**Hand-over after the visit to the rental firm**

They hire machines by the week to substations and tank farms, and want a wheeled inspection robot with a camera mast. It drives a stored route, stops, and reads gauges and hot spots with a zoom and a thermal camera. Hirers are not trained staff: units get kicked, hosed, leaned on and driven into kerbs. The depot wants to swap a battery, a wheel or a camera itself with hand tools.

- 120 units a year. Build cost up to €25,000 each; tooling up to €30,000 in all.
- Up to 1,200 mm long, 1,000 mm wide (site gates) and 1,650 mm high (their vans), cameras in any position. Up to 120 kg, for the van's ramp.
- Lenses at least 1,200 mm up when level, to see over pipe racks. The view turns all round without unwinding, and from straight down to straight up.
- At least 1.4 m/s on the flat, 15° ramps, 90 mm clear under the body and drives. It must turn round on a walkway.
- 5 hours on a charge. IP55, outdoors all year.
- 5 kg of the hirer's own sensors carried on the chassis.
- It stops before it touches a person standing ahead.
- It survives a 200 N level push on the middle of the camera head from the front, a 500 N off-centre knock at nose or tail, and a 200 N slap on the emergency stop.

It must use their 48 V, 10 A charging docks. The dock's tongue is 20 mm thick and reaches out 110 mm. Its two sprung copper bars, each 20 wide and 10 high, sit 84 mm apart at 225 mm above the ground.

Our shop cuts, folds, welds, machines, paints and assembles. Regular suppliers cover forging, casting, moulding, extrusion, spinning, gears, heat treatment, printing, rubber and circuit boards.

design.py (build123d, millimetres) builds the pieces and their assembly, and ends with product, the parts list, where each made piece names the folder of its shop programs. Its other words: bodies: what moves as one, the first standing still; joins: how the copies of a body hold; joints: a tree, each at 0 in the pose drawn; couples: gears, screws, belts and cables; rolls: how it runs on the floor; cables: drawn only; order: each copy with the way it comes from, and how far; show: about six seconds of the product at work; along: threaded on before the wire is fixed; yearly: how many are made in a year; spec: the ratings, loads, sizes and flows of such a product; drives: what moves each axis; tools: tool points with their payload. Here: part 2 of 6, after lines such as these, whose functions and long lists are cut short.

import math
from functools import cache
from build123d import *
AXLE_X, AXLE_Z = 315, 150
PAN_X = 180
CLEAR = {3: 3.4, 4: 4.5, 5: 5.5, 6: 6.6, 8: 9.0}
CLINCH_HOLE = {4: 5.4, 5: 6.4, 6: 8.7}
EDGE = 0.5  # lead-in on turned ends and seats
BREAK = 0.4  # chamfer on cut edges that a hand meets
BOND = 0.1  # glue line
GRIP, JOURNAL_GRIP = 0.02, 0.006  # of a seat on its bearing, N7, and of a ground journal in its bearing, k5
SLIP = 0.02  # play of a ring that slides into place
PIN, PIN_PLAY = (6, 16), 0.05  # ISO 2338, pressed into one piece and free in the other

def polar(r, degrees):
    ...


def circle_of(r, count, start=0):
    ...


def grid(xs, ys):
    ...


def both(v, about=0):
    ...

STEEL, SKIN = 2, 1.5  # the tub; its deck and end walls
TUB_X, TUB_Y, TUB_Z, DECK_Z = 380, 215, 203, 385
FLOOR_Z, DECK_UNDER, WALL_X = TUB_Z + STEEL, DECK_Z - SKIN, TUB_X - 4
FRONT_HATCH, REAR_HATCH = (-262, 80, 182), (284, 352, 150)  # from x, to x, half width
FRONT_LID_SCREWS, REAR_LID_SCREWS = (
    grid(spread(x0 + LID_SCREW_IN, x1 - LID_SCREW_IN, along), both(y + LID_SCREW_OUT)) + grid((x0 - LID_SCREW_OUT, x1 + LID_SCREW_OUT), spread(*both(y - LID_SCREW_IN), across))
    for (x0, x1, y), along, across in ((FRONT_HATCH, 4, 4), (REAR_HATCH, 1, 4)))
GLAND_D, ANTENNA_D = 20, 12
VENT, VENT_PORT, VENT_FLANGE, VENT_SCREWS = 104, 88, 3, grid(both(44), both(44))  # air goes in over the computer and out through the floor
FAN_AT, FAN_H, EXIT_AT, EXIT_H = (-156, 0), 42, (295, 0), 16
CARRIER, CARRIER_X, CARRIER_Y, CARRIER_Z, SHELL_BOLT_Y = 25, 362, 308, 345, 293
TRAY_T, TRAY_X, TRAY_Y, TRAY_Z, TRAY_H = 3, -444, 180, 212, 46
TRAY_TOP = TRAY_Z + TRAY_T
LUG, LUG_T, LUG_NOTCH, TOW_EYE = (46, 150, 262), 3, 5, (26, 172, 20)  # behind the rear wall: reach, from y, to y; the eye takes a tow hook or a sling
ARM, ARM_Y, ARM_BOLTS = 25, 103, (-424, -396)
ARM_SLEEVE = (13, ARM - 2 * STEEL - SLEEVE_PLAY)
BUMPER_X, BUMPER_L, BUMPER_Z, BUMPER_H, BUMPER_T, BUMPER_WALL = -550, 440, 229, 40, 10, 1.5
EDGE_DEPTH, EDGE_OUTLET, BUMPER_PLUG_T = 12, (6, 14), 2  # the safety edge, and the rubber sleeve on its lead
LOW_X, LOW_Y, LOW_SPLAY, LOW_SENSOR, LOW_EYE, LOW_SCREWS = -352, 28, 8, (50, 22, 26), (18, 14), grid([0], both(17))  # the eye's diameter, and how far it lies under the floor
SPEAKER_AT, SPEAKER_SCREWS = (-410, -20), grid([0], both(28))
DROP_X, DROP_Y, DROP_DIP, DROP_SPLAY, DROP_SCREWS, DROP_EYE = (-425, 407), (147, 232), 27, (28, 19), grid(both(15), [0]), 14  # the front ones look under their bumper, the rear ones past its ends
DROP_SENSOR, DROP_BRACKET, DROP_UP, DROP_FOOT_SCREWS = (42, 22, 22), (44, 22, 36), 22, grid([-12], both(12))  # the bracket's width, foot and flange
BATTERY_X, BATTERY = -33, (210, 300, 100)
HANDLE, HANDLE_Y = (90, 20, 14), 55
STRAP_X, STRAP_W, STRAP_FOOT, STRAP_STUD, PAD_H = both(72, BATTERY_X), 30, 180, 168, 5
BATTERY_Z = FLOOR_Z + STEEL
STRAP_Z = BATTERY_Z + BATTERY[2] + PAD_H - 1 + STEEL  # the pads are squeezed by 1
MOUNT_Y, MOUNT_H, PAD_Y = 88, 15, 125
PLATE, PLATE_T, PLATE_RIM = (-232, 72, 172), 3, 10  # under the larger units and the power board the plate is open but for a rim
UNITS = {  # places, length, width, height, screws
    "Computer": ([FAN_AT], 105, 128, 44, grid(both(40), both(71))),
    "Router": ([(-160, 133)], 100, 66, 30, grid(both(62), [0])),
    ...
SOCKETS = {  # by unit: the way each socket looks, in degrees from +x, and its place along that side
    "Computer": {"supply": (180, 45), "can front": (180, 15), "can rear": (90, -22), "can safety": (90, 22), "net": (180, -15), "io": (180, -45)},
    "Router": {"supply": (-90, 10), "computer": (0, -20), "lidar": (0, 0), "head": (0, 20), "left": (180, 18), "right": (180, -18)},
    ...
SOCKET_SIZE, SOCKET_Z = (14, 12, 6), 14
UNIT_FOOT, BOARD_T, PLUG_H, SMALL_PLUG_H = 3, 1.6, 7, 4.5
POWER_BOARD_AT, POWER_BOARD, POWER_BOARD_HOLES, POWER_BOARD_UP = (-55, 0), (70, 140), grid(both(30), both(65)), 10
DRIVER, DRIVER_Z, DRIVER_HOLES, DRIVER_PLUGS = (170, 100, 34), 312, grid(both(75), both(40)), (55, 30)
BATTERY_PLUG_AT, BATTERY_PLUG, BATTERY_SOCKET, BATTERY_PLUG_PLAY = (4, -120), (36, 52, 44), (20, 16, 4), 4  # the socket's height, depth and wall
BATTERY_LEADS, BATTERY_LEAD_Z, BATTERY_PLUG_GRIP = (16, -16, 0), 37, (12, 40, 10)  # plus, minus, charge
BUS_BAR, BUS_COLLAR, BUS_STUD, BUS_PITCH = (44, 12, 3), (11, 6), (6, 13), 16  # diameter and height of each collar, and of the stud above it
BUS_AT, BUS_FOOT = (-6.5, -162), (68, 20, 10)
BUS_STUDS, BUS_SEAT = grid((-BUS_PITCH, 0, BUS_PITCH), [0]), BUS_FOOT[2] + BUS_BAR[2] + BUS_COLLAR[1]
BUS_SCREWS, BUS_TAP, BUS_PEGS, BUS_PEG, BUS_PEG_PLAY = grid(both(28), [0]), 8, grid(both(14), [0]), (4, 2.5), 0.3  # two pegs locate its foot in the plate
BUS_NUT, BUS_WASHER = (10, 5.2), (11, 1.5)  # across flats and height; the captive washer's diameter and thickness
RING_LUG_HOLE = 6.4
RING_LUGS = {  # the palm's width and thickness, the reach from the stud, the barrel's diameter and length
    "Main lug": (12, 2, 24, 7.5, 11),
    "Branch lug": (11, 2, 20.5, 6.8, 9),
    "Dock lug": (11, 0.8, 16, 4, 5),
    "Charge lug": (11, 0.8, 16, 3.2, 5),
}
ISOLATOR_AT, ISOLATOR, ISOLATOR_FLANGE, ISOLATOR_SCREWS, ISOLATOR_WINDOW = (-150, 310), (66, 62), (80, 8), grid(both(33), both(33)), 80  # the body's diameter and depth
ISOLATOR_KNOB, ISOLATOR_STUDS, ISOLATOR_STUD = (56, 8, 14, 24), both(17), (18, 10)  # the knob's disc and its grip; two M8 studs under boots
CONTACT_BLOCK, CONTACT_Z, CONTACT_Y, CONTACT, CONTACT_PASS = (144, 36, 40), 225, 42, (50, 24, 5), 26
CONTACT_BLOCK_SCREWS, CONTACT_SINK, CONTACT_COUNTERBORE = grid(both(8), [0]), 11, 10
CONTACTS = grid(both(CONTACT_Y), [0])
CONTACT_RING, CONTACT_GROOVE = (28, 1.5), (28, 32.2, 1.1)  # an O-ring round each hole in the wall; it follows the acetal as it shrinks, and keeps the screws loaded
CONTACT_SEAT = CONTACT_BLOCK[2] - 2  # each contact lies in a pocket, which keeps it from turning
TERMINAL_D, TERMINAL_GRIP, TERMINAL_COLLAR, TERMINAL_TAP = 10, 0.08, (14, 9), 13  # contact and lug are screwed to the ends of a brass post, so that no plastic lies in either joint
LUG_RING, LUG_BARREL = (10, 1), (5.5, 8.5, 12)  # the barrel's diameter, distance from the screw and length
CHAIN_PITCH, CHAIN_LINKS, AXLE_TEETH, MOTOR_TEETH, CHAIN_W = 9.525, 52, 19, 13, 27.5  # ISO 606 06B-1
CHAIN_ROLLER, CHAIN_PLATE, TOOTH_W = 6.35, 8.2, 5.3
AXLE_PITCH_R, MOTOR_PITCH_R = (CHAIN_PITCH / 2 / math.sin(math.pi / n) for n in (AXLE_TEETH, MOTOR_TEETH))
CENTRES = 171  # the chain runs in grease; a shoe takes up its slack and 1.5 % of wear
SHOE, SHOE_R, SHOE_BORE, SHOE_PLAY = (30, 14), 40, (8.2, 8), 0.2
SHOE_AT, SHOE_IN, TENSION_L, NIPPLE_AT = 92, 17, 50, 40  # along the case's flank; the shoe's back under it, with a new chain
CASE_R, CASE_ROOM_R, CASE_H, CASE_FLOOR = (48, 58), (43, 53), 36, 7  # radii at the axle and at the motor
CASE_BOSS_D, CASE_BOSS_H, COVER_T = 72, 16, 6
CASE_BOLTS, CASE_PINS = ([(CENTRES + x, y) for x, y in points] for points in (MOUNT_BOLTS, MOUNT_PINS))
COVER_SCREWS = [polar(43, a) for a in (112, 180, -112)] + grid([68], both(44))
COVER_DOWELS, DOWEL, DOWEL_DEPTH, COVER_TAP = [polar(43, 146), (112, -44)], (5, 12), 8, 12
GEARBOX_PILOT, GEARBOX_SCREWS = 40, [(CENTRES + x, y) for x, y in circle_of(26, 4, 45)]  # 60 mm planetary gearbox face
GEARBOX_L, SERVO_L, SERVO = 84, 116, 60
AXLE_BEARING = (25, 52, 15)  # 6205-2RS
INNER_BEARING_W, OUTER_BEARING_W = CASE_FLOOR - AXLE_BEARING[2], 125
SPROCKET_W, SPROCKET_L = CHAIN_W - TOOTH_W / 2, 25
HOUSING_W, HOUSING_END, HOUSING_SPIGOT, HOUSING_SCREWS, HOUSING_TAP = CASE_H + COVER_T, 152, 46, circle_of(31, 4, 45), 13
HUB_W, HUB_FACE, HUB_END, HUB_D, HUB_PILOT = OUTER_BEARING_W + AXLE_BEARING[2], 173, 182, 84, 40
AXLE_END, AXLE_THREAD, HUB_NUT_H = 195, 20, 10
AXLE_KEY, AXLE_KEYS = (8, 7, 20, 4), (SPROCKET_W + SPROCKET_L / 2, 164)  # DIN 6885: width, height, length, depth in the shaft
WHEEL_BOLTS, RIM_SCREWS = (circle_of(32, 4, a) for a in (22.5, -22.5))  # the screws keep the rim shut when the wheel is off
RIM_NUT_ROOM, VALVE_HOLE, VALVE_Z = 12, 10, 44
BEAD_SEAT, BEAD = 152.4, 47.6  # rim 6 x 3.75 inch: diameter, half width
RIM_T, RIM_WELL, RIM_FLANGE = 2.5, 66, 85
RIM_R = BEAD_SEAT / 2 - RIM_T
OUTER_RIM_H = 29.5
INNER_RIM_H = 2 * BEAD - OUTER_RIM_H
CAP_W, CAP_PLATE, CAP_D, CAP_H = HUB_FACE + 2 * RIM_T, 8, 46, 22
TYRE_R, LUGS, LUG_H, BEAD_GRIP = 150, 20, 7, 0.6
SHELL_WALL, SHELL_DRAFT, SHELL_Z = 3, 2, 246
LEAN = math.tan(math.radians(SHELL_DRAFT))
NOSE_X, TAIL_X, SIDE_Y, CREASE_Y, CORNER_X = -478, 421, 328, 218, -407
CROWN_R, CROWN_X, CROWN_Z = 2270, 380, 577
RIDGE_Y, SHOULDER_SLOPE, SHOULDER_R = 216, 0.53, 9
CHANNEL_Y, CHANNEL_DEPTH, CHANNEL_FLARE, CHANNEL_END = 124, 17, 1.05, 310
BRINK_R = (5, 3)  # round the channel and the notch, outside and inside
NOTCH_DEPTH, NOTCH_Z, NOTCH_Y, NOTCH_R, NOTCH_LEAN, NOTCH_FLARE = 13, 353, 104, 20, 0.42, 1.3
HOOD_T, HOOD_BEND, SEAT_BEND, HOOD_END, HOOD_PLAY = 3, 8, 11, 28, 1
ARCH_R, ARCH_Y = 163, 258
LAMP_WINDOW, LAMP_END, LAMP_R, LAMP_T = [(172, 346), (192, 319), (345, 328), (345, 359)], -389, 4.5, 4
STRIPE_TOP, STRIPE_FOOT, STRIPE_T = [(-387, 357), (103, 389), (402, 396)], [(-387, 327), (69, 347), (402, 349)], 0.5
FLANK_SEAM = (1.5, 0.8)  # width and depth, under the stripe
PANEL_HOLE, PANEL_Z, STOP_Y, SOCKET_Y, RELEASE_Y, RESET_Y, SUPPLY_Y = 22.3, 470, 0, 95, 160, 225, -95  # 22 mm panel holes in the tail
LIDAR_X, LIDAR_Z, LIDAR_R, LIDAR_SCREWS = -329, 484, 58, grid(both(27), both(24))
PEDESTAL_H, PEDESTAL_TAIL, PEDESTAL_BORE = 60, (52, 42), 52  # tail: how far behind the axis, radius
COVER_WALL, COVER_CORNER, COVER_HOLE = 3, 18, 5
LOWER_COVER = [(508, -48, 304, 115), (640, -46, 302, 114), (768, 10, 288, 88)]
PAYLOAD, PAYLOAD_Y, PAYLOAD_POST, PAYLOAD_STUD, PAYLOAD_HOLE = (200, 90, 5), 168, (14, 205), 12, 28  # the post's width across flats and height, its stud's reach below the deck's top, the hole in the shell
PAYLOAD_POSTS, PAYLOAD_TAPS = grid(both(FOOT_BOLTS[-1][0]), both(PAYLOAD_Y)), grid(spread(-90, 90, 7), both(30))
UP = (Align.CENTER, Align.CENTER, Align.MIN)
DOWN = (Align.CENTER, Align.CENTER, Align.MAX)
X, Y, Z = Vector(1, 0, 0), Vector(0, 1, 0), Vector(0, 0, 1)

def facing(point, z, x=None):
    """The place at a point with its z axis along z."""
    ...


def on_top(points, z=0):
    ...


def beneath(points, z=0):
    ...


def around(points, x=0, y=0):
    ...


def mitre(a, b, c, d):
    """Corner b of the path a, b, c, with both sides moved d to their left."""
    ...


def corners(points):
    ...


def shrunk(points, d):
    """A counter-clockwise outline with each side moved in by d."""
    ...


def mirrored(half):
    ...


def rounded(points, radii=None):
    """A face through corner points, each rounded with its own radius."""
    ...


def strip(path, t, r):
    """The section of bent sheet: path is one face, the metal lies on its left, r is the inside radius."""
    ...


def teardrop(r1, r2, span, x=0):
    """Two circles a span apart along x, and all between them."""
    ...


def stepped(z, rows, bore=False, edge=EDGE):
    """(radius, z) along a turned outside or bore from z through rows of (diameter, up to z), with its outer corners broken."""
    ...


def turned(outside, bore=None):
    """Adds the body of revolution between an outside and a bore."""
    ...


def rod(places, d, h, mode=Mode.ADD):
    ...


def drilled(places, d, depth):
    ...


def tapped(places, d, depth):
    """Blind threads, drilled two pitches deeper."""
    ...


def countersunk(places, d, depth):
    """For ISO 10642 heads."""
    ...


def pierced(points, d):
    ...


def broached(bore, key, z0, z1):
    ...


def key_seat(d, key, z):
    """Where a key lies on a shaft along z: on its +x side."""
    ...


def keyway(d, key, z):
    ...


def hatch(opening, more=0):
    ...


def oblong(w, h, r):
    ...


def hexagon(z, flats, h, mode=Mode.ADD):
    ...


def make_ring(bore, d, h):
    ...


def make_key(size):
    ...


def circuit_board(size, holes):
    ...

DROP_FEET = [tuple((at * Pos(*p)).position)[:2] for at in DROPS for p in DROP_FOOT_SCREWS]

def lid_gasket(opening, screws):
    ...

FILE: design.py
@cache
def make_rear_gasket():
    return lid_gasket(REAR_HATCH, REAR_LID_SCREWS)


@cache
def make_vent(height):
    """A louvred filter housing on a flange; the taller one holds the fan. Mat and blades are left out"""
    with BuildPart() as vent:
        extrude(oblong(VENT, VENT, 6), VENT_FLANGE)
        rod([Pos()], VENT_PORT + 8, height)
        rod([Pos()], VENT_PORT, height - VENT_FLANGE, Mode.SUBTRACT)
        drilled(on_top(VENT_SCREWS, VENT_FLANGE), CLEAR[4], VENT_FLANGE)
        for y in range(-36, 37, 9):
            with Locations((0, y, height)):
                Box(2 * math.sqrt((VENT_PORT / 2 - 1) ** 2 - (abs(y) + 3) ** 2), 6, VENT_FLANGE, align=DOWN, mode=Mode.SUBTRACT)
        if height == FAN_H:
            rod([Pos(0, 0, 5)], 36, height - VENT_FLANGE - 5)  # the motor
    return vent.part


def square_tube(side, wall, length, holes, d):
    """Along x from 0, with holes right through along z."""
    with BuildPart() as tube:
        with BuildSketch(Plane.YZ):
            RectangleRounded(side, side, 2 * wall)
            RectangleRounded(side - 2 * wall, side - 2 * wall, wall, mode=Mode.SUBTRACT)
        extrude(amount=length)
        drilled(on_top(holes, side / 2), d, side)
    return tube.part


CARRIER_L, CARRIER_HOLES, CARRIER_HOLE, CARRIER_ACCESS = CARRIER_Y - TUB_Y, [(SHELL_BOLT_Y - TUB_Y, 0)], 7, 12
ARM_X = BUMPER_X + BUMPER_T
ARM_L, ARM_HOLES = -TUB_X - 2 - ARM_X, [(x - ARM_X, 0) for x in ARM_BOLTS]


@cache
def make_shell_carrier():
    with BuildPart() as carrier:
        add(square_tube(CARRIER, STEEL, CARRIER_L, CARRIER_HOLES, CARRIER_HOLE))
        drilled(beneath(CARRIER_HOLES, -CARRIER / 2), CARRIER_ACCESS, STEEL)
    return carrier.part


@cache
def make_bumper_arm():
    return square_tube(ARM, STEEL, ARM_L, ARM_HOLES, CLEAR[8])


@cache
def make_arm_sleeve():
    """Stands inside the arm and keeps the bolt from crushing it."""
    with BuildPart() as sleeve:
        add(make_ring(CLEAR[8], *ARM_SLEEVE))
    return sleeve.part


def bumper_section(inset=0):
    return oblong(BUMPER_H - 2 * inset, BUMPER_T - 2 * inset, 2 * BUMPER_WALL - inset)


@cache
def make_bumper_bar():
    """Along x; its z looks back at the robot."""
    with BuildPart() as bar:
        extrude(Plane.YZ * bumper_section(), BUMPER_L / 2, both=True)
        extrude(Plane.YZ * bumper_section(BUMPER_WALL), BUMPER_L / 2, both=True, mode=Mode.SUBTRACT)
        drilled([Pos(0, 0, BUMPER_T / 2)], EDGE_OUTLET[0], BUMPER_T)
    return bar.part


@cache
def make_bumper_plug():
    with BuildPart() as plug:
        extrude(bumper_section(), BUMPER_PLUG_T, dir=Z)
        extrude(bumper_section(BUMPER_WALL), 10, dir=-Z)
    return plug.part


@cache
def make_safety_edge(deep, low_r, high_r):
    half = BUMPER_H / 2
    with BuildPart() as edge:
        extrude(Plane.XZ * rounded([(-deep, -half), (0, -half), (0, half), (-deep, half)], [low_r, 1, 1, high_r]), BUMPER_L / 2 + BUMPER_PLUG_T, both=True)
        rod([facing((0, 0, 0), X)], EDGE_OUTLET[0] - 0.2, EDGE_OUTLET[1])
    return edge.part


TRAY_FRONT, TRAY_TAB_Y = TRAY_X + 3 * TRAY_T, ARM_Y - ARM / 2 - 1  # the bumper's arms and the drop sensors' beams pass beside the tab


def folded_nose_tray():
    t, top = TRAY_T, TRAY_Z + TRAY_H
    with BuildPart() as tray:
        extrude(Plane.YZ.offset(-WALL_X) * strip([(-TRAY_Y, top), (-TRAY_Y, TRAY_Z), (TRAY_Y, TRAY_Z), (TRAY_Y, top)], t, t), -WALL_X - TRAY_FRONT, dir=-X)
        extrude(Plane.XZ * strip([(TRAY_X, top), (TRAY_X, TRAY_Z), (TRAY_X + 4 * t, TRAY_Z)], t, t), TRAY_TAB_Y, both=True)
        drilled(on_top(grid(ARM_BOLTS, both(ARM_Y)), TRAY_TOP), CLEAR[8], t)
        drilled(on_top(around(SPEAKER_SCREWS, *SPEAKER_AT) + DROP_FEET[:4], TRAY_TOP), CLEAR[4], t)
        drilled(on_top([SPEAKER_AT], TRAY_TOP), 36, t)
    return tray.part


@cache
def make_nose_tray():
    """The outer edges that face the hand are broken: those of floor and sides at the front, and the tab's."""
    with BuildPart() as tray:
        add(folded_nose_tray())
        front = tray.edges().filter_by_position(Axis.X, TRAY_FRONT - 0.1, TRAY_FRONT + 0.1)
        chamfer([e for e in front if e.length > 2 * TRAY_T and (e.center().Z < TRAY_TOP - 0.1 or abs(e.center().Y) > TRAY_Y - 0.1)], BREAK)
        chamfer(tray.faces().sort_by(Axis.X)[0].edges().sort_by(Axis.Z)[1:], BREAK)
    return tray.part


@cache
def make_tail_lug():
    """The right one, from the rear wall; its outer end is notched round the tub's side."""
    (reach, y0, y1), side = LUG, TUB_Y - LUG_NOTCH
    with BuildPart() as lug:
        with BuildSketch():
            add(rounded([(0, y0), (reach, y0), (reach, y1), (LUG_NOTCH, y1), (LUG_NOTCH, side), (0, side)], [0, 18, 8, 8, 2, 0]))
            pierced([TOW_EYE[:2]], TOW_EYE[2])
            pierced(around(DROP_FEET[6:], -WALL_X), CLEAR[4])
        extrude(amount=LUG_T)
    return lug.part


DROP_LEAN = 90 - DROP_DIP
DROP_SEAT = Rot(0, -DROP_LEAN, 0) * Pos(DROP_UP, 0, STEEL) * Rot(0, 0, 90)  # on the back of the bracket's flange


@cache
def make_sensor_bracket():
    width, foot, flange = DROP_BRACKET
    with BuildPart() as bracket:
        extrude(Plane.XZ * strip([(-foot, 0), (0, 0), polar(flange, DROP_LEAN)], STEEL, STEEL), width / 2, both=True)
        drilled(on_top(DROP_FOOT_SCREWS, STEEL), CLINCH_HOLE[4], STEEL)
        drilled([DROP_SEAT], DROP_EYE, STEEL)
        drilled([DROP_SEAT * Pos(*p) for p in DROP_SCREWS], CLEAR[4], STEEL)
    return bracket.part


STUD_L, STUD_FOOT = 12, (6.5, 0.8)


@cache
def make_battery_stud():
    """Welded on, so that the floor has no hole."""
    with BuildPart() as stud:
        rod([Pos()], *STUD_FOOT)
        rod([Pos()], 5, STUD_L)
    return stud.part


@cache
def make_battery_tray():
    x, y = BATTERY[0] / 2 + 2 * STEEL, BATTERY[1] / 2 - 20
    with BuildPart() as tray:
        extrude(Plane.XZ * strip([(-x, 22), (-x, 0), (x, 0), (x, 22)], STEEL, STEEL), y, both=True)
        with BuildSketch():
            with Locations(*grid([v - BATTERY_X for v in STRAP_X], [0])):
                Rectangle(STRAP_W, 2 * STRAP_FOOT)
        extrude(amount=STEEL)
        drilled(on_top(grid([v - BATTERY_X for v in STRAP_X], both(STRAP_STUD)), STEEL), 10, STEEL)  # clear of the studs' welds
        extrude(oblong(STRAP_X[1] - STRAP_X[0] - STRAP_W, 2 * y - STRAP_W, 8), STEEL, dir=Z, mode=Mode.SUBTRACT)  # the pack stands on the rim of this opening
    return tray.part


@cache
def make_battery_strap():
    y, h = BATTERY[1] / 2 + 0.5, STRAP_Z - STEEL - BATTERY_Z
    with BuildPart() as strap:
        extrude(Plane.YZ * strip([(-STRAP_FOOT, 0), (-y, 0), (-y, h), (y, h), (y, 0), (STRAP_FOOT, 0)], STEEL, STEEL), STRAP_W / 2, both=True)
        drilled(on_top(grid([0], both(STRAP_STUD)), STEEL), 6.5, STEEL)
        drilled(on_top(grid([0], both(MOUNT_Y)), h + STEEL), CLEAR[4], STEEL)
    return strap.part


def plug_outline(more=0):
    return oblong(BATTERY_PLUG[0] + 2 * more, BATTERY_PLUG[1] + 2 * more, 6 + more)


@cache
def make_battery():
    with BuildPart() as battery:
        Box(*BATTERY, align=UP)
        fillet(battery.edges().filter_by(Axis.Z), 8)
        top = Pos(BATTERY_PLUG_AT[0] - BATTERY_X, BATTERY_PLUG_AT[1], BATTERY[2] + BATTERY_SOCKET[0])
        extrude(top * plug_outline(), BATTERY_SOCKET[0], dir=-Z)
        extrude(top * plug_outline(-BATTERY_SOCKET[2]), BATTERY_SOCKET[1], dir=-Z, mode=Mode.SUBTRACT)
        x, z = HANDLE[0] / 2, BATTERY[2]
        for y in both(HANDLE_Y):
            extrude(Plane.XZ.offset(y) * strip([(-x, z - 3), (16 - x, z + HANDLE[2]), (x - 16, z + HANDLE[2]), (x, z - 3)], 2, 10), HANDLE[1] / 2, both=True)
    return battery.part


@cache
def make_battery_plug():
    """Its shoulder lies on z = 0, its leads leave toward +x, and a grip stands on top."""
    with BuildPart() as plug:
        extrude(plug_outline(), BATTERY_PLUG[2], dir=Z)
        extrude(plug_outline(-BATTERY_SOCKET[2]), BATTERY_SOCKET[1] - 1, dir=-Z)
        with Locations((0, 0, BATTERY_PLUG[2])):
            Box(*BATTERY_PLUG_GRIP, align=UP)
    return plug.part


@cache
def make_isolator_contacts():
    """The flange lies on z = 0, the body behind the wall."""
    with BuildPart() as switch:
        extrude(oblong(ISOLATOR_FLANGE[0], ISOLATOR_FLANGE[0], 7), ISOLATOR_FLANGE[1], dir=Z)
        rod([Pos(0, 0, -ISOLATOR[1])], *ISOLATOR)
        rod(beneath(grid(ISOLATOR_STUDS, [0]), -ISOLATOR[1]), *ISOLATOR_STUD)
        drilled(on_top(ISOLATOR_SCREWS, ISOLATOR_FLANGE[1]), CLEAR[4], ISOLATOR_FLANGE[1])
    return switch.part


@cache
def make_isolator_knob():
    d, t, width, height = ISOLATOR_KNOB
    with BuildPart() as knob:
        Cylinder(d / 2, t, align=UP)
        extrude(oblong(width, d - 4, 5), height, dir=Z)
    return knob.part


@cache
def make_rubber_pad():
    with BuildPart() as pad:
        Cone(8.4, 10, PAD_H, align=DOWN)
    return pad.part


@cache
def make_rubber_mount():
    with BuildPart() as mount:
        Cylinder(7.5, MOUNT_H, align=UP)
        drilled([Pos(0, 0, MOUNT_H), Pos(0, 0, 6)], 4, 6)
    return mount.part


UNIT_SCREWS = [p for places, *_, screws in UNITS.values() for at in places for p in around(screws, *at)]


@cache
def make_electronics_plate():
    with BuildPart() as plate:
        with BuildSketch():
            add(hatch(PLATE))
            for places, length, width, *_ in UNITS.values():
                if length > 50:
                    with Locations(*places):
                        RectangleRounded(length - 2 * PLATE_RIM, width - 2 * PLATE_RIM, 6, mode=Mode.SUBTRACT)
            with Locations(POWER_BOARD_AT):
                RectangleRounded(POWER_BOARD[0] - 2 * PLATE_RIM, POWER_BOARD[1] - 2 * PLATE_RIM, 6, mode=Mode.SUBTRACT)
            add(Pos(*BATTERY_PLUG_AT) * plug_outline(BATTERY_PLUG_PLAY), mode=Mode.SUBTRACT)
            pierced(grid(STRAP_X, both(MOUNT_Y)), CLEAR[4])
            pierced(UNIT_SCREWS, CLINCH_HOLE[4])
            pierced(around(BUS_SCREWS, *BUS_AT), CLEAR[4])
            pierced(around(BUS_PEGS, *BUS_AT), BUS_PEG[0] + BUS_PEG_PLAY)
            pierced(around(POWER_BOARD_HOLES, *POWER_BOARD_AT), 3)  # M3
        extrude(amount=PLATE_T)
    return plate.part


def socket_place(name, socket):
    """On the unit's side, looking out."""
    (angle, along), (_, length, width, *_) = SOCKETS[name][socket], UNITS[name]
    return Rot(0, 0, angle) * facing(((width if angle % 180 else length) / 2, along, SOCKET_Z), X, Y)


@cache
def make_unit(name):
    """A cased electronic unit on a foot with screw ears; the larger ones have fins."""
    _, length, width, height, screws = UNITS[name]
    with BuildPart() as unit:
        with BuildSketch():
            RectangleRounded(max(length, 2 * screws[-1][0] + 12), max(width, 2 * screws[-1][1] + 12), 4)
            pierced(screws, CLEAR[4])
        extrude(amount=UNIT_FOOT)
        extrude(oblong(length, width, 2), height)
        with Locations(*[socket_place(name, socket) for socket in SOCKETS[name]]):
            Box(*SOCKET_SIZE, align=UP)
        if length > 100:
            with Locations((0, 0, height)):
                with GridLocations(0, 9, 1, width // 9 - 1):
                    Box(length, 5, 8, align=DOWN, mode=Mode.SUBTRACT)
    return unit.part


@cache
def make_minus_busbar():
    """A copper bar with three studs, on an insulating foot with two pegs and two tapped inserts."""
    with BuildPart() as busbar:
        extrude(oblong(*BUS_FOOT[:2], 4), BUS_FOOT[2], dir=Z)
        rod(beneath(BUS_PEGS), *BUS_PEG)
        drilled(beneath(BUS_SCREWS), 4, BUS_TAP)
        with Locations((0, 0, BUS_FOOT[2])):
            Box(*BUS_BAR, align=UP)
        rod(on_top(BUS_STUDS, BUS_FOOT[2] + BUS_BAR[2]), *BUS_COLLAR)
        rod(on_top(BUS_STUDS, BUS_SEAT), *BUS_STUD)
        levels = busbar.edges().group_by(Axis.Z)
        chamfer(levels[0] + levels[-1], EDGE)
    return busbar.part


@cache
def make_ring_lug(name):
    """The palm lies on z = 0, and the lead leaves toward +x; the barrel is crimped shut on its wire."""
    width, t, reach, d, barrel = RING_LUGS[name]
    with BuildPart() as lug:
        with BuildSketch():
            Circle(width / 2)
            Rectangle(width / 2, width, align=(Align.MIN, Align.CENTER))
            pierced([(0, 0)], RING_LUG_HOLE)
        extrude(amount=t)
        for x, w, h, r in ((width / 2, width, t, 0.2 * t), (reach - barrel, d, d, 0.45 * d)):
            with BuildSketch(Plane.YZ.offset(x)):
                RectangleRounded(w, h, r, align=(Align.CENTER, Align.MIN))
        loft()
        extrude(lug.faces().sort_by(Axis.X)[-1], barrel)
    return lug.part


@cache
def make_busbar_nut():
    with BuildPart() as nut:
        rod([Pos()], *BUS_WASHER)
        hexagon(BUS_WASHER[1], *BUS_NUT)
        rod([Pos()], BUS_STUD[0], BUS_WASHER[1] + BUS_NUT[1], Mode.SUBTRACT)
    return nut.part


@cache
def make_servo_driver():
    with BuildPart() as driver:
        extrude(oblong(*DRIVER[:2], 4), DRIVER[2] - 8)
        with Locations(*[(x, y, DRIVER[2] - 8) for x, y in grid((0, *both(DRIVER_PLUGS[0])), both(DRIVER_PLUGS[1]))]):  # above: motors and supply; below: encoders and CAN
            Box(40, 16, 8, align=UP)
        drilled(beneath(DRIVER_HOLES), 4, 8)
    return driver.part


@cache
def make_speaker():
    with BuildPart() as speaker:
        extrude(oblong(46, 68, 10), 30)
        drilled(beneath([(0, 0)]), 36, 3)
        drilled(beneath(SPEAKER_SCREWS), 4, 8)
    return speaker.part


@cache
def make_drop_sensor():
    with BuildPart() as sensor:
        extrude(oblong(*DROP_SENSOR[:2], 4), DROP_SENSOR[2])
        drilled(beneath([(0, 0)]), DROP_EYE - 2, 1)
        drilled(beneath(DROP_SCREWS), 4, 8)
    return sensor.part


@cache
def make_low_sensor():
    """Its foot lies on z = 0."""
    length, width, height = LOW_SENSOR
    with BuildPart() as sensor:
        extrude(oblong(length, width, 2), height, dir=Z)
        with BuildSketch():
            SlotCenterToCenter(2 * LOW_SCREWS[1][1], 10, rotation=90)
            pierced(LOW_SCREWS, CLEAR[4])
        extrude(amount=UNIT_FOOT)
        drilled([facing((length / 2, 0, LOW_EYE[1]), X)], LOW_EYE[0], 1)
    return sensor.part


@cache
def make_antenna():
    with BuildPart() as antenna:
        turned([(ANTENNA_D / 2, -10), (ANTENNA_D / 2, 0), (25, 0), (25, 12), (18, 22)])
    return antenna.part


def contact_pocket():
    return oblong(CONTACT[0] + 0.4, CONTACT[1] + 0.4, 4.2)


@cache
def make_contact_block():
    with BuildPart() as block:
        Box(*CONTACT_BLOCK, align=UP)
        for at in on_top(CONTACTS, CONTACT_SEAT):
            extrude(at * contact_pocket(), CONTACT[2], dir=Z, mode=Mode.SUBTRACT)
        drilled(on_top(CONTACTS, CONTACT_SEAT), TERMINAL_D - TERMINAL_GRIP, CONTACT_SEAT)
        drilled(on_top(CONTACT_BLOCK_SCREWS, CONTACT_BLOCK[2]), CLEAR[5], CONTACT_BLOCK[2])
        drilled(on_top(CONTACT_BLOCK_SCREWS, CONTACT_BLOCK[2]), CONTACT_COUNTERBORE, CONTACT_SINK)
        with Locations(*CONTACTS):
            add(make_ring(*CONTACT_GROOVE), mode=Mode.SUBTRACT)
    return block.part


TERMINAL_OUTSIDE = stepped(-TERMINAL_COLLAR[1], [(TERMINAL_COLLAR[0], 0), (TERMINAL_D, CONTACT_SEAT)])
TERMINAL_ENDS = on_top([(0, 0)], CONTACT_SEAT) + beneath([(0, 0)], -TERMINAL_COLLAR[1])


@cache
def make_terminal_post():
    with BuildPart() as post:
        turned(TERMINAL_OUTSIDE)
        tapped(TERMINAL_ENDS, 5, TERMINAL_TAP)
    return post.part


@cache
def make_cable_lug():
    (ring, t), (d, off, length) = LUG_RING, LUG_BARREL
    with BuildPart() as lug:
        with BuildSketch():
            add(teardrop(ring / 2, d / 2 + 0.25, off))
            pierced([(0, 0)], 5.3)
        extrude(amount=t)
        rod([Pos(off, 0)], d, length)
    return lug.part


@cache
def make_charge_contact():
    with BuildPart() as contact:
        extrude(oblong(*CONTACT[:2], 4), CONTACT[2])
        countersunk([Pos(0, 0, CONTACT[2])], 5, CONTACT[2])
    return contact.part


@cache
def make_power_board():
    return circuit_board(POWER_BOARD, POWER_BOARD_HOLES)


# ---------------------------------------------------------------- wheel drives


def case_outline():
    return teardrop(*CASE_R, CENTRES)


def case_room():
    """The chain's room, between the bosses of the bolts."""
    with BuildSketch() as room:
        add(teardrop(*CASE_ROOM_R, CENTRES))
        pierced(CASE_BOLTS, 18)
        pierced(COVER_SCREWS[:3] + COVER_SCREWS[4:] + COVER_DOWELS[:1], 12)
        add(Pos(0, COVER_SCREWS[3][1]) * teardrop(6, 6, COVER_DOWELS[1][0] - COVER_SCREWS[3][0], COVER_SCREWS[3][0]), mode=Mode.SUBTRACT)  # carries the tension screw
        rim = teardrop(*CASE_ROOM_R, CENTRES).outer_wire()
        fillet([v for v in room.vertices() if rim.distance_to(v) < 0.01 and min(v.distance_to(end) for end in rim.vertices()) > 0.01], CASE_ROOM_CORNER)
    return room.face()


def case_flank(along):
    """On the outside of the case, in the chain's plane, looking out."""
    out = Vector(*polar(1, -math.degrees(math.acos((CASE_R[0] - CASE_R[1]) / CENTRES))))
    return facing(out * CASE_R[0] + Z.cross(out) * along + Z * CHAIN_W, out, Z.cross(out))

SHOE_BACK = case_flank(SHOE_AT) * Pos(0, 0, -SHOE_IN)
FLANK_TAPS = [(case_flank(SHOE_AT), 8, SHOE_IN), (case_flank(NIPPLE_AT), 6, CASE_R[0] - CASE_ROOM_R[0] + 1)]
SEAT_DEPTH, CASE_ROOM_CORNER = AXLE_BEARING[2] + 1, 5.5  # the outer bearing alone locates the axle; the inner one finds its place in a deeper seat


@cache
def make_chain_case():
    with BuildPart() as case:
        extrude(case_outline(), CASE_H, dir=Z)
        chamfer(case.edges().filter_by(Plane.XY), BREAK)
        rod([Pos(0, 0, -CASE_BOSS_H)], CASE_BOSS_D, CASE_BOSS_H)
        chamfer(case.edges().group_by(Axis.Z)[0], BREAK)
        extrude(Pos(0, 0, CASE_FLOOR) * case_room(), CASE_H, dir=Z, mode=Mode.SUBTRACT)
        drilled([Pos(0, 0, CASE_FLOOR)], AXLE_BEARING[1] + SLIP, SEAT_DEPTH)
        with Locations((0, 0, CASE_FLOOR)):
            Cone((AXLE_BEARING[1] + SLIP) / 2, AXLE_BEARING[1] / 2 + EDGE, EDGE, align=DOWN, mode=Mode.SUBTRACT)
        drilled([Pos(CENTRES, 0, CASE_FLOOR)], GEARBOX_PILOT + 0.03, CASE_FLOOR)
        drilled(on_top(GEARBOX_SCREWS, CASE_FLOOR), CLEAR[5], CASE_FLOOR)
        drilled(on_top(CASE_BOLTS, CASE_H), CLEAR[8], CASE_H)
        tapped(on_top(COVER_SCREWS, CASE_H), 5, COVER_TAP)
        drilled(on_top(COVER_DOWELS, CASE_H), DOWEL[0], DOWEL_DEPTH)
        drilled(on_top(CASE_PINS, CASE_FLOOR), PIN[0], CASE_FLOOR)
        for at, d, depth in FLANK_TAPS:
            drilled([at], d, depth)  # M8, M6
    return case.part


SHOE_SIDES = (CASE_FLOOR + SHOE_PLAY - CHAIN_W, CASE_H - SHOE_PLAY - CHAIN_W)


def shoe_outline():
    """Its back lies on y = 0."""
    with BuildSketch() as shoe:
        Rectangle(*SHOE, align=(Align.CENTER, Align.MAX))
        with Locations((0, SHOE_R - SHOE[1])):
            Circle(SHOE_R, mode=Mode.INTERSECT)
        fillet(shoe.vertices(), 2)
    return shoe.face()


@cache
def make_chain_shoe():
    """Slides between the case's floor and its cover, on the tip of the tension screw."""
    with BuildPart() as shoe:
        extrude(Plane.XZ.offset(-SHOE_SIDES[0]) * shoe_outline(), SHOE_SIDES[1] - SHOE_SIDES[0], dir=Y)
        drilled([Pos()], *SHOE_BORE)
    return shoe.part


@cache
def make_case_cover():
    with BuildPart() as cover:
        with BuildSketch():
            add(case_outline())
            pierced([(0, 0)], HOUSING_SPIGOT)
            pierced([(CENTRES, 0)], CUP_SPIGOT)
            pierced(around(CUP_SCREWS, CENTRES), 4)  # M4
            pierced(CASE_BOLTS, CLEAR[8])
            pierced(COVER_SCREWS, CLEAR[5])
            pierced(COVER_DOWELS, DOWEL[0] + 0.05)
        extrude(amount=COVER_T)
        countersunk(beneath(HOUSING_SCREWS), 6, COVER_T)
    return cover.part


CLIP_GROOVE = (AXLE_BEARING[1] + 3, HUB_W, HUB_W + 2.15)  # DIN 472
HOUSING_OUTSIDE = stepped(HOUSING_W - 5, [(HOUSING_SPIGOT - 0.04, HOUSING_W), (74, HOUSING_W + 18)])[:-1] + [(31, HOUSING_W + 24), (31, HOUSING_END - 1), (30, HOUSING_END)]
HOUSING_BORE = stepped(HOUSING_W - 5, [(41, HOUSING_W + 6), (46, OUTER_BEARING_W), (AXLE_BEARING[1], HOUSING_END)], True)


@cache
def make_axle_housing():
    with BuildPart() as housing:
        turned(HOUSING_OUTSIDE, HOUSING_BORE)
        rod([Pos(0, 0, CLIP_GROOVE[1])], CLIP_GROOVE[0], CLIP_GROOVE[2] - CLIP_GROOVE[1], Mode.SUBTRACT)
        tapped(beneath(HOUSING_SCREWS, HOUSING_W), 6, HOUSING_TAP)
    return housing.part


AXLE_SHOULDER, AXLE_RELIEF = HUB_END - 2, (17.7, 4)
AXLE_OUTSIDE = stepped(INNER_BEARING_W, [(AXLE_BEARING[0] + JOURNAL_GRIP, CASE_FLOOR), (31, SPROCKET_W), (AXLE_BEARING[0], AXLE_SHOULDER), (AXLE_THREAD, AXLE_END)])


@cache
def make_axle():
    with BuildPart() as axle:
        turned(AXLE_OUTSIDE)
        with Locations((0, 0, AXLE_SHOULDER)):
            add(make_ring(AXLE_RELIEF[0], AXLE_THREAD + 1, AXLE_RELIEF[1]), mode=Mode.SUBTRACT)
        for w in AXLE_KEYS:
            keyway(AXLE_BEARING[0], AXLE_KEY, w)
    return axle.part


SLEEVE_W = SPROCKET_W + SPROCKET_L
SLEEVE_OUTSIDE, SLEEVE_BORE = stepped(SLEEVE_W, [(31, OUTER_BEARING_W)]), stepped(SLEEVE_W, [(25.4, OUTER_BEARING_W)], True)


@cache
def make_axle_sleeve():
    with BuildPart() as sleeve:
        turned(SLEEVE_OUTSIDE, SLEEVE_BORE)
    return sleeve.part


HUB_FLANGE, HUB_LAND, HUB_BARREL, LAND_END = 8, 35, 44, HOUSING_END + 1
LAND_OUTSIDE = [(16, HUB_W), (HUB_LAND / 2, HUB_W + 3), (HUB_LAND / 2, LAND_END - EDGE), (HUB_LAND / 2 - EDGE, LAND_END)]
LAND_BORE = stepped(HUB_W, [(AXLE_BEARING[0] + 0.03, LAND_END)], True)


@cache
def make_seal_sleeve():
    """Clamped between bearing and hub; no keyway passes under the seal."""
    with BuildPart() as sleeve:
        turned(LAND_OUTSIDE, LAND_BORE)
    return sleeve.part


HUB_OUTSIDE = stepped(LAND_END, [(HUB_BARREL, HUB_FACE - HUB_FLANGE), (HUB_D, HUB_FACE), (HUB_PILOT, HUB_END)])
HUB_BORE = stepped(LAND_END, [(AXLE_BEARING[0] + 0.03, HUB_END)], True)


@cache
def make_hub():
    with BuildPart() as hub:
        turned(HUB_OUTSIDE, HUB_BORE)
        broached(AXLE_BEARING[0], AXLE_KEY, LAND_END, HUB_END)
        drilled(on_top(WHEEL_BOLTS, HUB_FACE), 6, HUB_FLANGE)  # M6
        drilled(on_top(RIM_SCREWS, HUB_FACE), RIM_NUT_ROOM, HUB_FLANGE)
    return hub.part


RIM_HOLE, RIM_BEND = HUB_PILOT + 0.3, 2.5
OUTER_RIM = [(RIM_HOLE / 2, 0), (55, 0), (58.5, 3.5), (RIM_WELL, 5), (RIM_WELL, 10.5), (RIM_R, 15), (RIM_R, OUTER_RIM_H), (RIM_FLANGE, OUTER_RIM_H)]
INNER_RIM = [(RIM_HOLE / 2, 0), (RIM_R, 0), (RIM_R, INNER_RIM_H), (RIM_FLANGE, INNER_RIM_H)]


VALVE_AT = facing((RIM_R + RIM_T, 0, VALVE_Z), X, Z)
RIM_NUTS = on_top([(x, -y) for x, y in RIM_SCREWS])  # the inner half lies back to back with the outer
OUTER_RIM_HOLES = {CLEAR[6]: on_top(WHEEL_BOLTS + RIM_SCREWS)}
INNER_RIM_HOLES = {CLEAR[6]: on_top([(x, -y) for x, y in WHEEL_BOLTS]), CLINCH_HOLE[6]: RIM_NUTS, VALVE_HOLE: [VALVE_AT]}


def rim_half(profile, holes):
    """Half of a two-part rim; profile is the face that shows."""
    with BuildPart() as rim:
        revolve(Plane.XZ * strip(profile[::-1], RIM_T, RIM_BEND), Axis.Z)
        for d, places in holes.items():
            drilled(places, d, 2 * RIM_T)
    return rim.part


@cache
def make_outer_rim():
    return rim_half(OUTER_RIM, OUTER_RIM_HOLES)


@cache
def make_inner_rim():
    return rim_half(INNER_RIM, INNER_RIM_HOLES)


@cache
def make_tyre_valve():
    """The tube's bent stem: down from z = 0 through the rim, then along x."""
    with BuildPart() as valve:
        drop, reach = 16, 26
        rod([Pos(0, 0, -7)], VALVE_HOLE - 0.4, 7)
        rod([Pos(0, 0, -drop - 4)], 8, drop)
        rod([facing((0, 0, -drop), X)], 6, reach)
        rod([facing((reach - 10, 0, -drop), X)], 9.5, 12)  # cap
    return valve.part


CAP_OUTSIDE = stepped(0, [(HUB_D, CAP_PLATE), (CAP_D, CAP_H)], edge=1.5)
CAP_BORE = (HUB_PILOT + 0.2, CAP_H - 4)


@cache
def make_hub_cap():
    with BuildPart() as cap:
        turned(CAP_OUTSIDE)
        rod([Pos()], *CAP_BORE, Mode.SUBTRACT)
        drilled(on_top(WHEEL_BOLTS + RIM_SCREWS, CAP_PLATE), CLEAR[6], CAP_PLATE)
    return cap.part


@cache
def make_tyre():
    crown, seat = TYRE_R - LUG_H, RIM_R + RIM_T
    with BuildPart() as lug:
        with BuildSketch(Plane.YZ.offset(112)):
            with BuildLine():
                ThreePointArc((-25, 10), (-30, -2), (-18, -5))
                Line((-18, -5), (-12, 8))
                ThreePointArc((-12, 8), (10, 33), (21, 66))
                Line((21, 66), (1, 66))
                ThreePointArc((1, 66), (-7, 36), (-25, 10))
            make_face()
        extrude(amount=48)
        with BuildSketch(Plane.XZ):
            with BuildLine():
                Polyline((-143, -53), (-137, -60), (-128, -60), (-122, -48), (-122, 48), (-128, 60), (-137, 60), (-143, 53))
                ThreePointArc((-143, 53), (-TYRE_R, 0), (-143, -53))
            make_face()
        revolve(axis=Axis.Z, mode=Mode.INTERSECT)
    with BuildPart() as tyre:
        with BuildSketch(Plane.XZ):
            with BuildLine():
                bead = [(RIM_FLANGE + 1, BEAD + 3), (RIM_FLANGE + 0.5, BEAD), (seat + RIM_BEND, BEAD), (seat - BEAD_GRIP, BEAD - RIM_BEND - BEAD_GRIP)]
                Polyline(*bead, *[(r, -z) for r, z in bead[::-1]])
                for s in (1, -1):
                    ThreePointArc((RIM_FLANGE + 1, (BEAD + 3) * s), (108, 62 * s), (134, 50 * s))
                ThreePointArc((134, 50), (crown, 0), (134, -50))
            make_face()
            add(rounded([(seat + 3, -36), (108, -54), (129, -44), (crown - 7, 0), (129, 44), (108, 54), (seat + 3, 36)]), mode=Mode.SUBTRACT)  # the air in its tube
        revolve(axis=Axis.Z)
        with PolarLocations(0, LUGS, 3.6):
            add(lug.part)
        with PolarLocations(0, LUGS, 3.6 + 180 / LUGS):
            add(lug.part.mirror(Plane.XY))
    return tyre.part


@cache
def chain_pins():
    """The pins' places, clockwise from the top of the axle's sprocket: over to the motor's, and back by way of the shoe."""
    shoe, shoe_r = (SHOE_BACK * Pos(0, 0, SHOE_R - SHOE[1])).position, SHOE_R + CHAIN_PLATE / 2
    turns = [(Vector(CENTRES, 0), MOTOR_PITCH_R, 360 / MOTOR_TEETH), (Vector(shoe.X, shoe.Y), -shoe_r, -math.degrees(CHAIN_PITCH / shoe_r)), (Vector(0, 0), AXLE_PITCH_R, 360 / AXLE_TEETH)]  # middle, radius, degrees a link
    sides = [math.degrees(math.atan2((b - a).Y, (b - a).X) + math.acos((ra - rb) / (b - a).length)) for (a, ra, _), (b, rb, _) in zip(turns[-1:] + turns, turns)]
    on = lambda k, angle: turns[k][0] + Vector(*polar(turns[k][1], angle))
    wraps = [(sides[k] - sides[(k + 1) % 3]) % math.copysign(360, step) / step for k, (*_, step) in enumerate(turns)]
    runs = [(on(k, side) - on(k - 1, side)).length for k, side in enumerate(sides)]
    pitch, pins, link = sum(runs) / (CHAIN_LINKS - sum(wraps)), [], 0
    for k, side in enumerate(sides):
        while link < runs[k] / pitch + wraps[k] and len(pins) < CHAIN_LINKS:
            share = link * pitch / runs[k]
            pins.append(on(k - 1, side) * (1 - share) + on(k, side) * share if share < 1 else on(k, side - (link - runs[k] / pitch) * turns[k][2]))
            link += 1
        link -= runs[k] / pitch + wraps[k]
    return [(p.X, p.Y) for p in pins]


AXLE_PHASE = math.degrees(math.atan2(chain_pins()[0][1], chain_pins()[0][0]))
MOTOR_PHASE = math.degrees(math.atan2(max(chain_pins())[1], max(chain_pins())[0] - CENTRES))


@cache
def make_chain():
    """Rollers between two bands of link plates"""
    pins = chain_pins()
    waist = [((p[0] + q[0]) / 2, (p[1] + q[1]) / 2) for _, p, q in corners(pins)]
    outline = [p for pair in zip(pins, waist) for p in pair][::-1]
    with BuildPart() as chain:
        with BuildSketch(mode=Mode.PRIVATE) as plates:
            for way, mode in ((-1, Mode.ADD), (1, Mode.SUBTRACT)):
                add(rounded([mitre(*c, way * (CHAIN_PLATE / 2 - 0.8 * (1 - k % 2))) for k, c in enumerate(corners(outline))]), mode=mode)
        for z in (-5.4, 2.9):
            extrude(Pos(0, 0, z) * plates.sketch, 2.5, dir=Z)
        rod(on_top(pins, -2.9), CHAIN_ROLLER, 5.8)
    return chain.part


def sprocket(teeth, pitch_r, bore, hub, length, key):
    """ISO 606 06B; the teeth stand on z = 0, the hub points up, a gap and the keyway lie on +x."""
    seat = 0.52 * CHAIN_ROLLER
    with BuildPart() as wheel:
        with BuildSketch():
            Circle(pitch_r + 2)
            with PolarLocations(pitch_r, teeth):
                add(rounded([(-seat / math.sin(math.radians(28)), 0), (2.6, -5.1), (2.6, 5.1)], [seat, 0, 0]) & oblong(9, 9.3, 0), mode=Mode.SUBTRACT)
        extrude(amount=TOOTH_W)
        rod([Pos()], hub, length)
        rod([Pos()], bore, length, Mode.SUBTRACT)
        broached(bore, key, 0, length)
    return wheel.part


GEARBOX_SHAFT, GEARBOX_END, GEARBOX_TAP, GEARBOX_KEY = 14, 35, 12.5, (5, 5, 20, 3)
PINION_W, PINION_L = CHAIN_W + TOOTH_W / 2, 25
PINION_BEARING, PINION_BEARING_W = (20, 32, 7), CASE_H + 0.5  # 6804-2RS in the cover: it takes three quarters of the chain's pull off the gearbox
STUB_END, CUP_SPIGOT, CUP_FLANGE, CUP_SCREWS = PINION_BEARING_W + PINION_BEARING[2], 38, (57, 4), circle_of(24, 3)
CUP_FLOAT = 1  # the gearbox alone locates its shaft: the bearing slides in a deeper seat, and the cup is screwed on, so that nothing squeezes it
STUB_OUTSIDE = stepped(PINION_W, [(23, PINION_BEARING_W), (PINION_BEARING[0] - SLIP, STUB_END)])
STUB_BORE = stepped(PINION_W, [(GEARBOX_SHAFT + SLIP, GEARBOX_END + 0.5), (CLEAR[5], STUB_END)], True)[:3] + [(CLEAR[5] / 2, GEARBOX_END + 0.5), (CLEAR[5] / 2, STUB_END)]
CUP_OUTSIDE = stepped(CASE_H, [(CUP_SPIGOT - 0.04, HOUSING_W), (CUP_FLANGE[0], HOUSING_W + CUP_FLANGE[1]), (CUP_SPIGOT, STUB_END + 7)])
CUP_BORE = stepped(CASE_H, [(PINION_BEARING[1] + SLIP, STUB_END + CUP_FLOAT), (PINION_BEARING[1] - 4, STUB_END + 4.5)], True)[:-2] + [(PINION_BEARING[1] / 2 - 2, STUB_END + 4.5)]


@cache
def make_pinion_stub():
    """Clamps the sprocket and lengthens the gearbox's shaft into the cover."""
    with BuildPart() as stub:
        turned(STUB_OUTSIDE, STUB_BORE)
    return stub.part


@cache
def make_pinion_cup():
    with BuildPart() as cup:
        turned(CUP_OUTSIDE, CUP_BORE + [(0, CUP_BORE[-1][1]), (0, CUP_OUTSIDE[-1][1])])
        drilled(on_top(CUP_SCREWS, HOUSING_W + CUP_FLANGE[1]), CLEAR[4], CUP_FLANGE[1])
    return cup.part


@cache
def make_axle_sprocket():
    return sprocket(AXLE_TEETH, AXLE_PITCH_R, AXLE_BEARING[0], 38, SPROCKET_L, AXLE_KEY)


@cache
def make_motor_sprocket():
    return sprocket(MOTOR_TEETH, MOTOR_PITCH_R, GEARBOX_SHAFT, 28, PINION_L, GEARBOX_KEY)


def servo_frame(z0, z1, less=0):
    extrude(Pos(0, 0, z0) * oblong(SERVO - less, SERVO - less, 11), z1 - z0, dir=Z)


@cache
def make_gearbox():
    with BuildPart() as gearbox:
        turned(stepped(24 - GEARBOX_L, [(SERVO + 2, 0), (GEARBOX_PILOT, 3)]))
        servo_frame(-GEARBOX_L, 25 - GEARBOX_L)
        drilled([Pos(0, 0, 3)], 17.1, 33)
        drilled(on_top(around(GEARBOX_SCREWS, -CENTRES)), 5, 11)
    return gearbox.part


@cache
def make_gearbox_shaft():
    with BuildPart() as shaft:
        turned(stepped(-29.9, [(17, PINION_W - PINION_L), (GEARBOX_SHAFT, GEARBOX_END)], edge=0.3))
        drilled([Pos(0, 0, GEARBOX_END)], 5, GEARBOX_TAP)  # M5
        with Locations(key_seat(GEARBOX_SHAFT, GEARBOX_KEY, PINION_W - PINION_L / 2)):
            add(make_key(GEARBOX_KEY))
    return shaft.part


SERVO_PLUGS = (-50, -102)  # power and brake, encoder


@cache
def make_servo_motor():
    with BuildPart() as motor:
        servo_frame(-SERVO_L, 0, 3)
        for z0, z1 in ((-8, 0), (-58, -10), (-90, -60), (-SERVO_L, -92)):  # flange, stator, brake, encoder
            servo_frame(z0, z1)
        with Locations(*[(SERVO / 2, 0, z) for z in SERVO_PLUGS]):
            Box(14, 20, 14)
    return motor.part


# ---------------------------------------------------------------- shell

CROWN = Vector(CROWN_X, CROWN_Z - CROWN_R)
CROWN_AXIS = Axis((CROWN.X, 0, CROWN.Y), (0, 1, 0))
SEAT_R = CROWN_R - CHANNEL_DEPTH
LIP_ANGLE = 180 - SHELL_DRAFT


def lean_at(z):
    return (z - SHELL_Z) * LEAN


def crown_angle(x, r):
    return math.degrees(math.acos((x - CROWN.X) / r))


def bend_of(r):
    """The middle of a bend that turns down over the nose, and the angle at which it meets the arch."""
    z = NOTCH_Z
    for _ in range(4):
        x = NOSE_X + NOTCH_DEPTH + r + lean_at(z)
        z = CROWN.Y + math.sqrt((SEAT_R - r) ** 2 - (x - CROWN.X) ** 2)
    return Vector(x, z), crown_angle(x, SEAT_R - r)


BEND, BEND_ANGLE = bend_of(HOOD_BEND)
LIP_DOWN = Vector(*polar(1, LIP_ANGLE + 90))


def seat_line(out, lip, end, r=HOOD_BEND):
    """Side view of the hood's seat, moved out: up the lip, round the bend, along the arch to the angle end."""
    centre, start = bend_of(r)
    bend = [centre + Vector(*polar(r + out, a)) for a in (LIP_ANGLE, (LIP_ANGLE + start) / 2, start)]
    arch = [CROWN + Vector(*polar(SEAT_R + out, a)) for a in (start, (start + end) / 2, end)]
    return [Edge.make_line(bend[0] + LIP_DOWN * lip, bend[0]), Edge.make_three_point_arc(*bend), Edge.make_three_point_arc(bend[2], *arch[1:])]


@cache
def shell_walls(inset, floor=SHELL_Z):
    half = [(NOSE_X, -CREASE_Y), (CORNER_X, -SIDE_Y), (TAIL_X, -SIDE_Y)]
    plan = half + [(x, -y) for x, y in half[::-1]]
    rims = [Pos(0, 0, z) * rounded(shrunk(plan, inset + lean_at(z)), [r - inset for r in (12, 22, 16, 16, 22, 12)]) for z in (floor, CROWN_Z + 10)]
    return Solid.make_loft([f.outer_wire() for f in rims], ruled=True)


def arched(points, radii=None):
    """A section (y, height over the crown) swept along the deck's arch."""
    face = Plane.YZ.offset(CROWN_X) * Pos(0, CROWN_Z) * rounded(points, radii)
    return Solid.revolve(face.rotate(CROWN_AXIS, -28), 34, CROWN_AXIS)


def notch_outline(more):
    half = [(NOTCH_Y, NOTCH_Z), (NOTCH_Y + 90 * NOTCH_LEAN, NOTCH_Z + 90)]
    return rounded(shrunk(mirrored(half), -more), [NOTCH_R + more, 0, 0, NOTCH_R + more])


@cache
def shell_body(inset, floor=SHELL_Z):
    """The solid inside the shell's skin, moved in by inset."""
    roof = mirrored([(RIDGE_Y + 130, -450), (RIDGE_Y + 130, -130 * SHOULDER_SLOPE), (RIDGE_Y, 0)])
    body = (shell_walls(inset, floor) & arched(shrunk(roof, inset), [0, 0, 12 - inset, 12 - inset, 0, 0])).solid()
    tops = [f for f in body.faces() if f.normal_at().Z > 0.5]
    body = body.fillet(SHOULDER_R - inset, [e for f in tops for e in f.edges() if sum(e.is_same(o) for g in tops for o in g.edges()) == 1])
    channel = arched(shrunk(mirrored([(CHANNEL_Y - 5 * CHANNEL_FLARE, -CHANNEL_DEPTH - 5), (CHANNEL_Y + (CHANNEL_DEPTH + 10) * CHANNEL_FLARE, 10)]), -inset))
    back, more = NOSE_X + NOTCH_DEPTH + lean_at(NOTCH_Z), inset * math.hypot(1, NOTCH_FLARE)
    notch = Solid.make_loft([(Plane.YZ.offset(back + x) * notch_outline(more - x * NOTCH_FLARE)).outer_wire() for x in (-NOTCH_DEPTH - 8, 9)], ruled=True)
    line = seat_line(-inset, 90, crown_angle(CHANNEL_END + 0.36 * inset, SEAT_R), SEAT_BEND)
    end = line[2] @ 1
    rest = [end, end + Vector(42, 35), Vector(TAIL_X + 300, end.Y + 35), Vector(TAIL_X + 300, SHELL_Z), line[0] @ 0]
    seat = Solid.extrude(Plane.XZ.offset(SIDE_Y) * Face(Wire(line + [Edge.make_line(p, q) for p, q in zip(rest, rest[1:])])), Y * 2 * SIDE_Y)
    sunk = body.cut(channel.cut(seat)).cut(notch.cut(seat)).solid()
    brink = [e for e in sunk.edges() if e.length > 20 and body.shell().distance_to(e @ 0.5) < 0.01 < min(o.distance_to(e @ 0.5) for o in body.edges())]
    return sunk.fillet(BRINK_R[inset > 0], brink)


def cover_outline(front, back, half, inset=0):
    box = shrunk([(front, -half), (back, -half), (back, half), (front, half)], inset)
    return rounded(box, [half - inset, COVER_CORNER - inset, COVER_CORNER - inset, half - inset])


def pedestal_outline(more=0, x=0):
    return teardrop(LIDAR_R + more, PEDESTAL_TAIL[1] + more, PEDESTAL_TAIL[0], x)


def mast_opening():
    return cover_outline(*LOWER_COVER[0][1:], -1.5)


def lidar_opening():
    return pedestal_outline(2, LIDAR_X)


def lamp_outline(less=0):
    """The left corner lamp seen from the front; its x is the robot's -y."""
    return rounded(shrunk(LAMP_WINDOW, less), [LAMP_R - less, 2 * LAMP_R - less, 0, 0])


def lamp_window(less=0):
    return Solid.extrude(Plane((LAMP_END - less, 0, 0), -Y, -X) * lamp_outline(less), -X * 100)


TAIL_OUT = Vector(1, 0, LEAN).normalized()
PANEL = {y: facing((TAIL_X - lean_at(PANEL_Z), y, PANEL_Z), TAIL_OUT, Y) for y in (STOP_Y, SOCKET_Y, RELEASE_Y, RESET_Y, SUPPLY_Y)}


def flank(side):
    """The plane of a flank, from its lower edge up; both look toward -y."""
    return facing((0, side * SIDE_Y, SHELL_Z), (0, -1, -side * LEAN), X)


def seam_line():
    return Edge.make_three_point_arc(*[(x, z - SHELL_Z - FLANK_SEAM[0] / 2 - 0.2) for x, z in STRIPE_FOOT])


@cache
def make_shell():
    with BuildPart() as shell:
        add(shell_body(0))
        add(shell_body(SHELL_WALL, SHELL_Z - 20), mode=Mode.SUBTRACT)
        rod([facing((x, s * ARCH_Y, AXLE_Z), Y * s) for x in both(AXLE_X) for s in (-1, 1)], 2 * ARCH_R, 100, Mode.SUBTRACT)
        for opening in (mast_opening(), lidar_opening()):
            extrude(Pos(0, 0, DECK_Z) * opening, CROWN_Z, dir=Z, mode=Mode.SUBTRACT)
        add([lamp_window(), lamp_window().mirror(Plane.XZ)], mode=Mode.SUBTRACT)
        drilled([at * Pos(0, 0, 1) for at in PANEL.values()], PANEL_HOLE, 2 * SHELL_WALL)
        drilled([facing((TAIL_X, *ISOLATOR_AT), X)], ISOLATOR_WINDOW, 3 * SHELL_WALL)
        drilled(on_top(around(PAYLOAD_POSTS, PAN_X), CROWN_Z), PAYLOAD_HOLE, 40)
        with BuildSketch(*[Plane(flank(side)) for side in (-1, 1)]):
            SlotArc(seam_line(), FLANK_SEAM[0])
        extrude(amount=FLANK_SEAM[1], both=True, mode=Mode.SUBTRACT)
    return shell.part


HOOD_Y, HOOD_R = CHANNEL_Y - HOOD_PLAY, SEAT_R + BOND + HOOD_T / 2
HOOD_LIP = BEND.Y - NOTCH_Z - HOOD_PLAY
HOOD_NECK, HOOD_TAPER = HOOD_Y - 7, 16  # it narrows toward the bend
HOOD_END_ANGLE = crown_angle(HOOD_END, HOOD_R)
MAST_NOSE = LOWER_COVER[0][1]
HOOD_CUTS = {LIDAR_X: teardrop(LIDAR_R + 2.5, PEDESTAL_TAIL[1] + 3, PEDESTAL_TAIL[0] + 5, -2.5), MAST_NOSE: teardrop(118, 118, 40, 115.5)}  # by where their origin lies along the robot
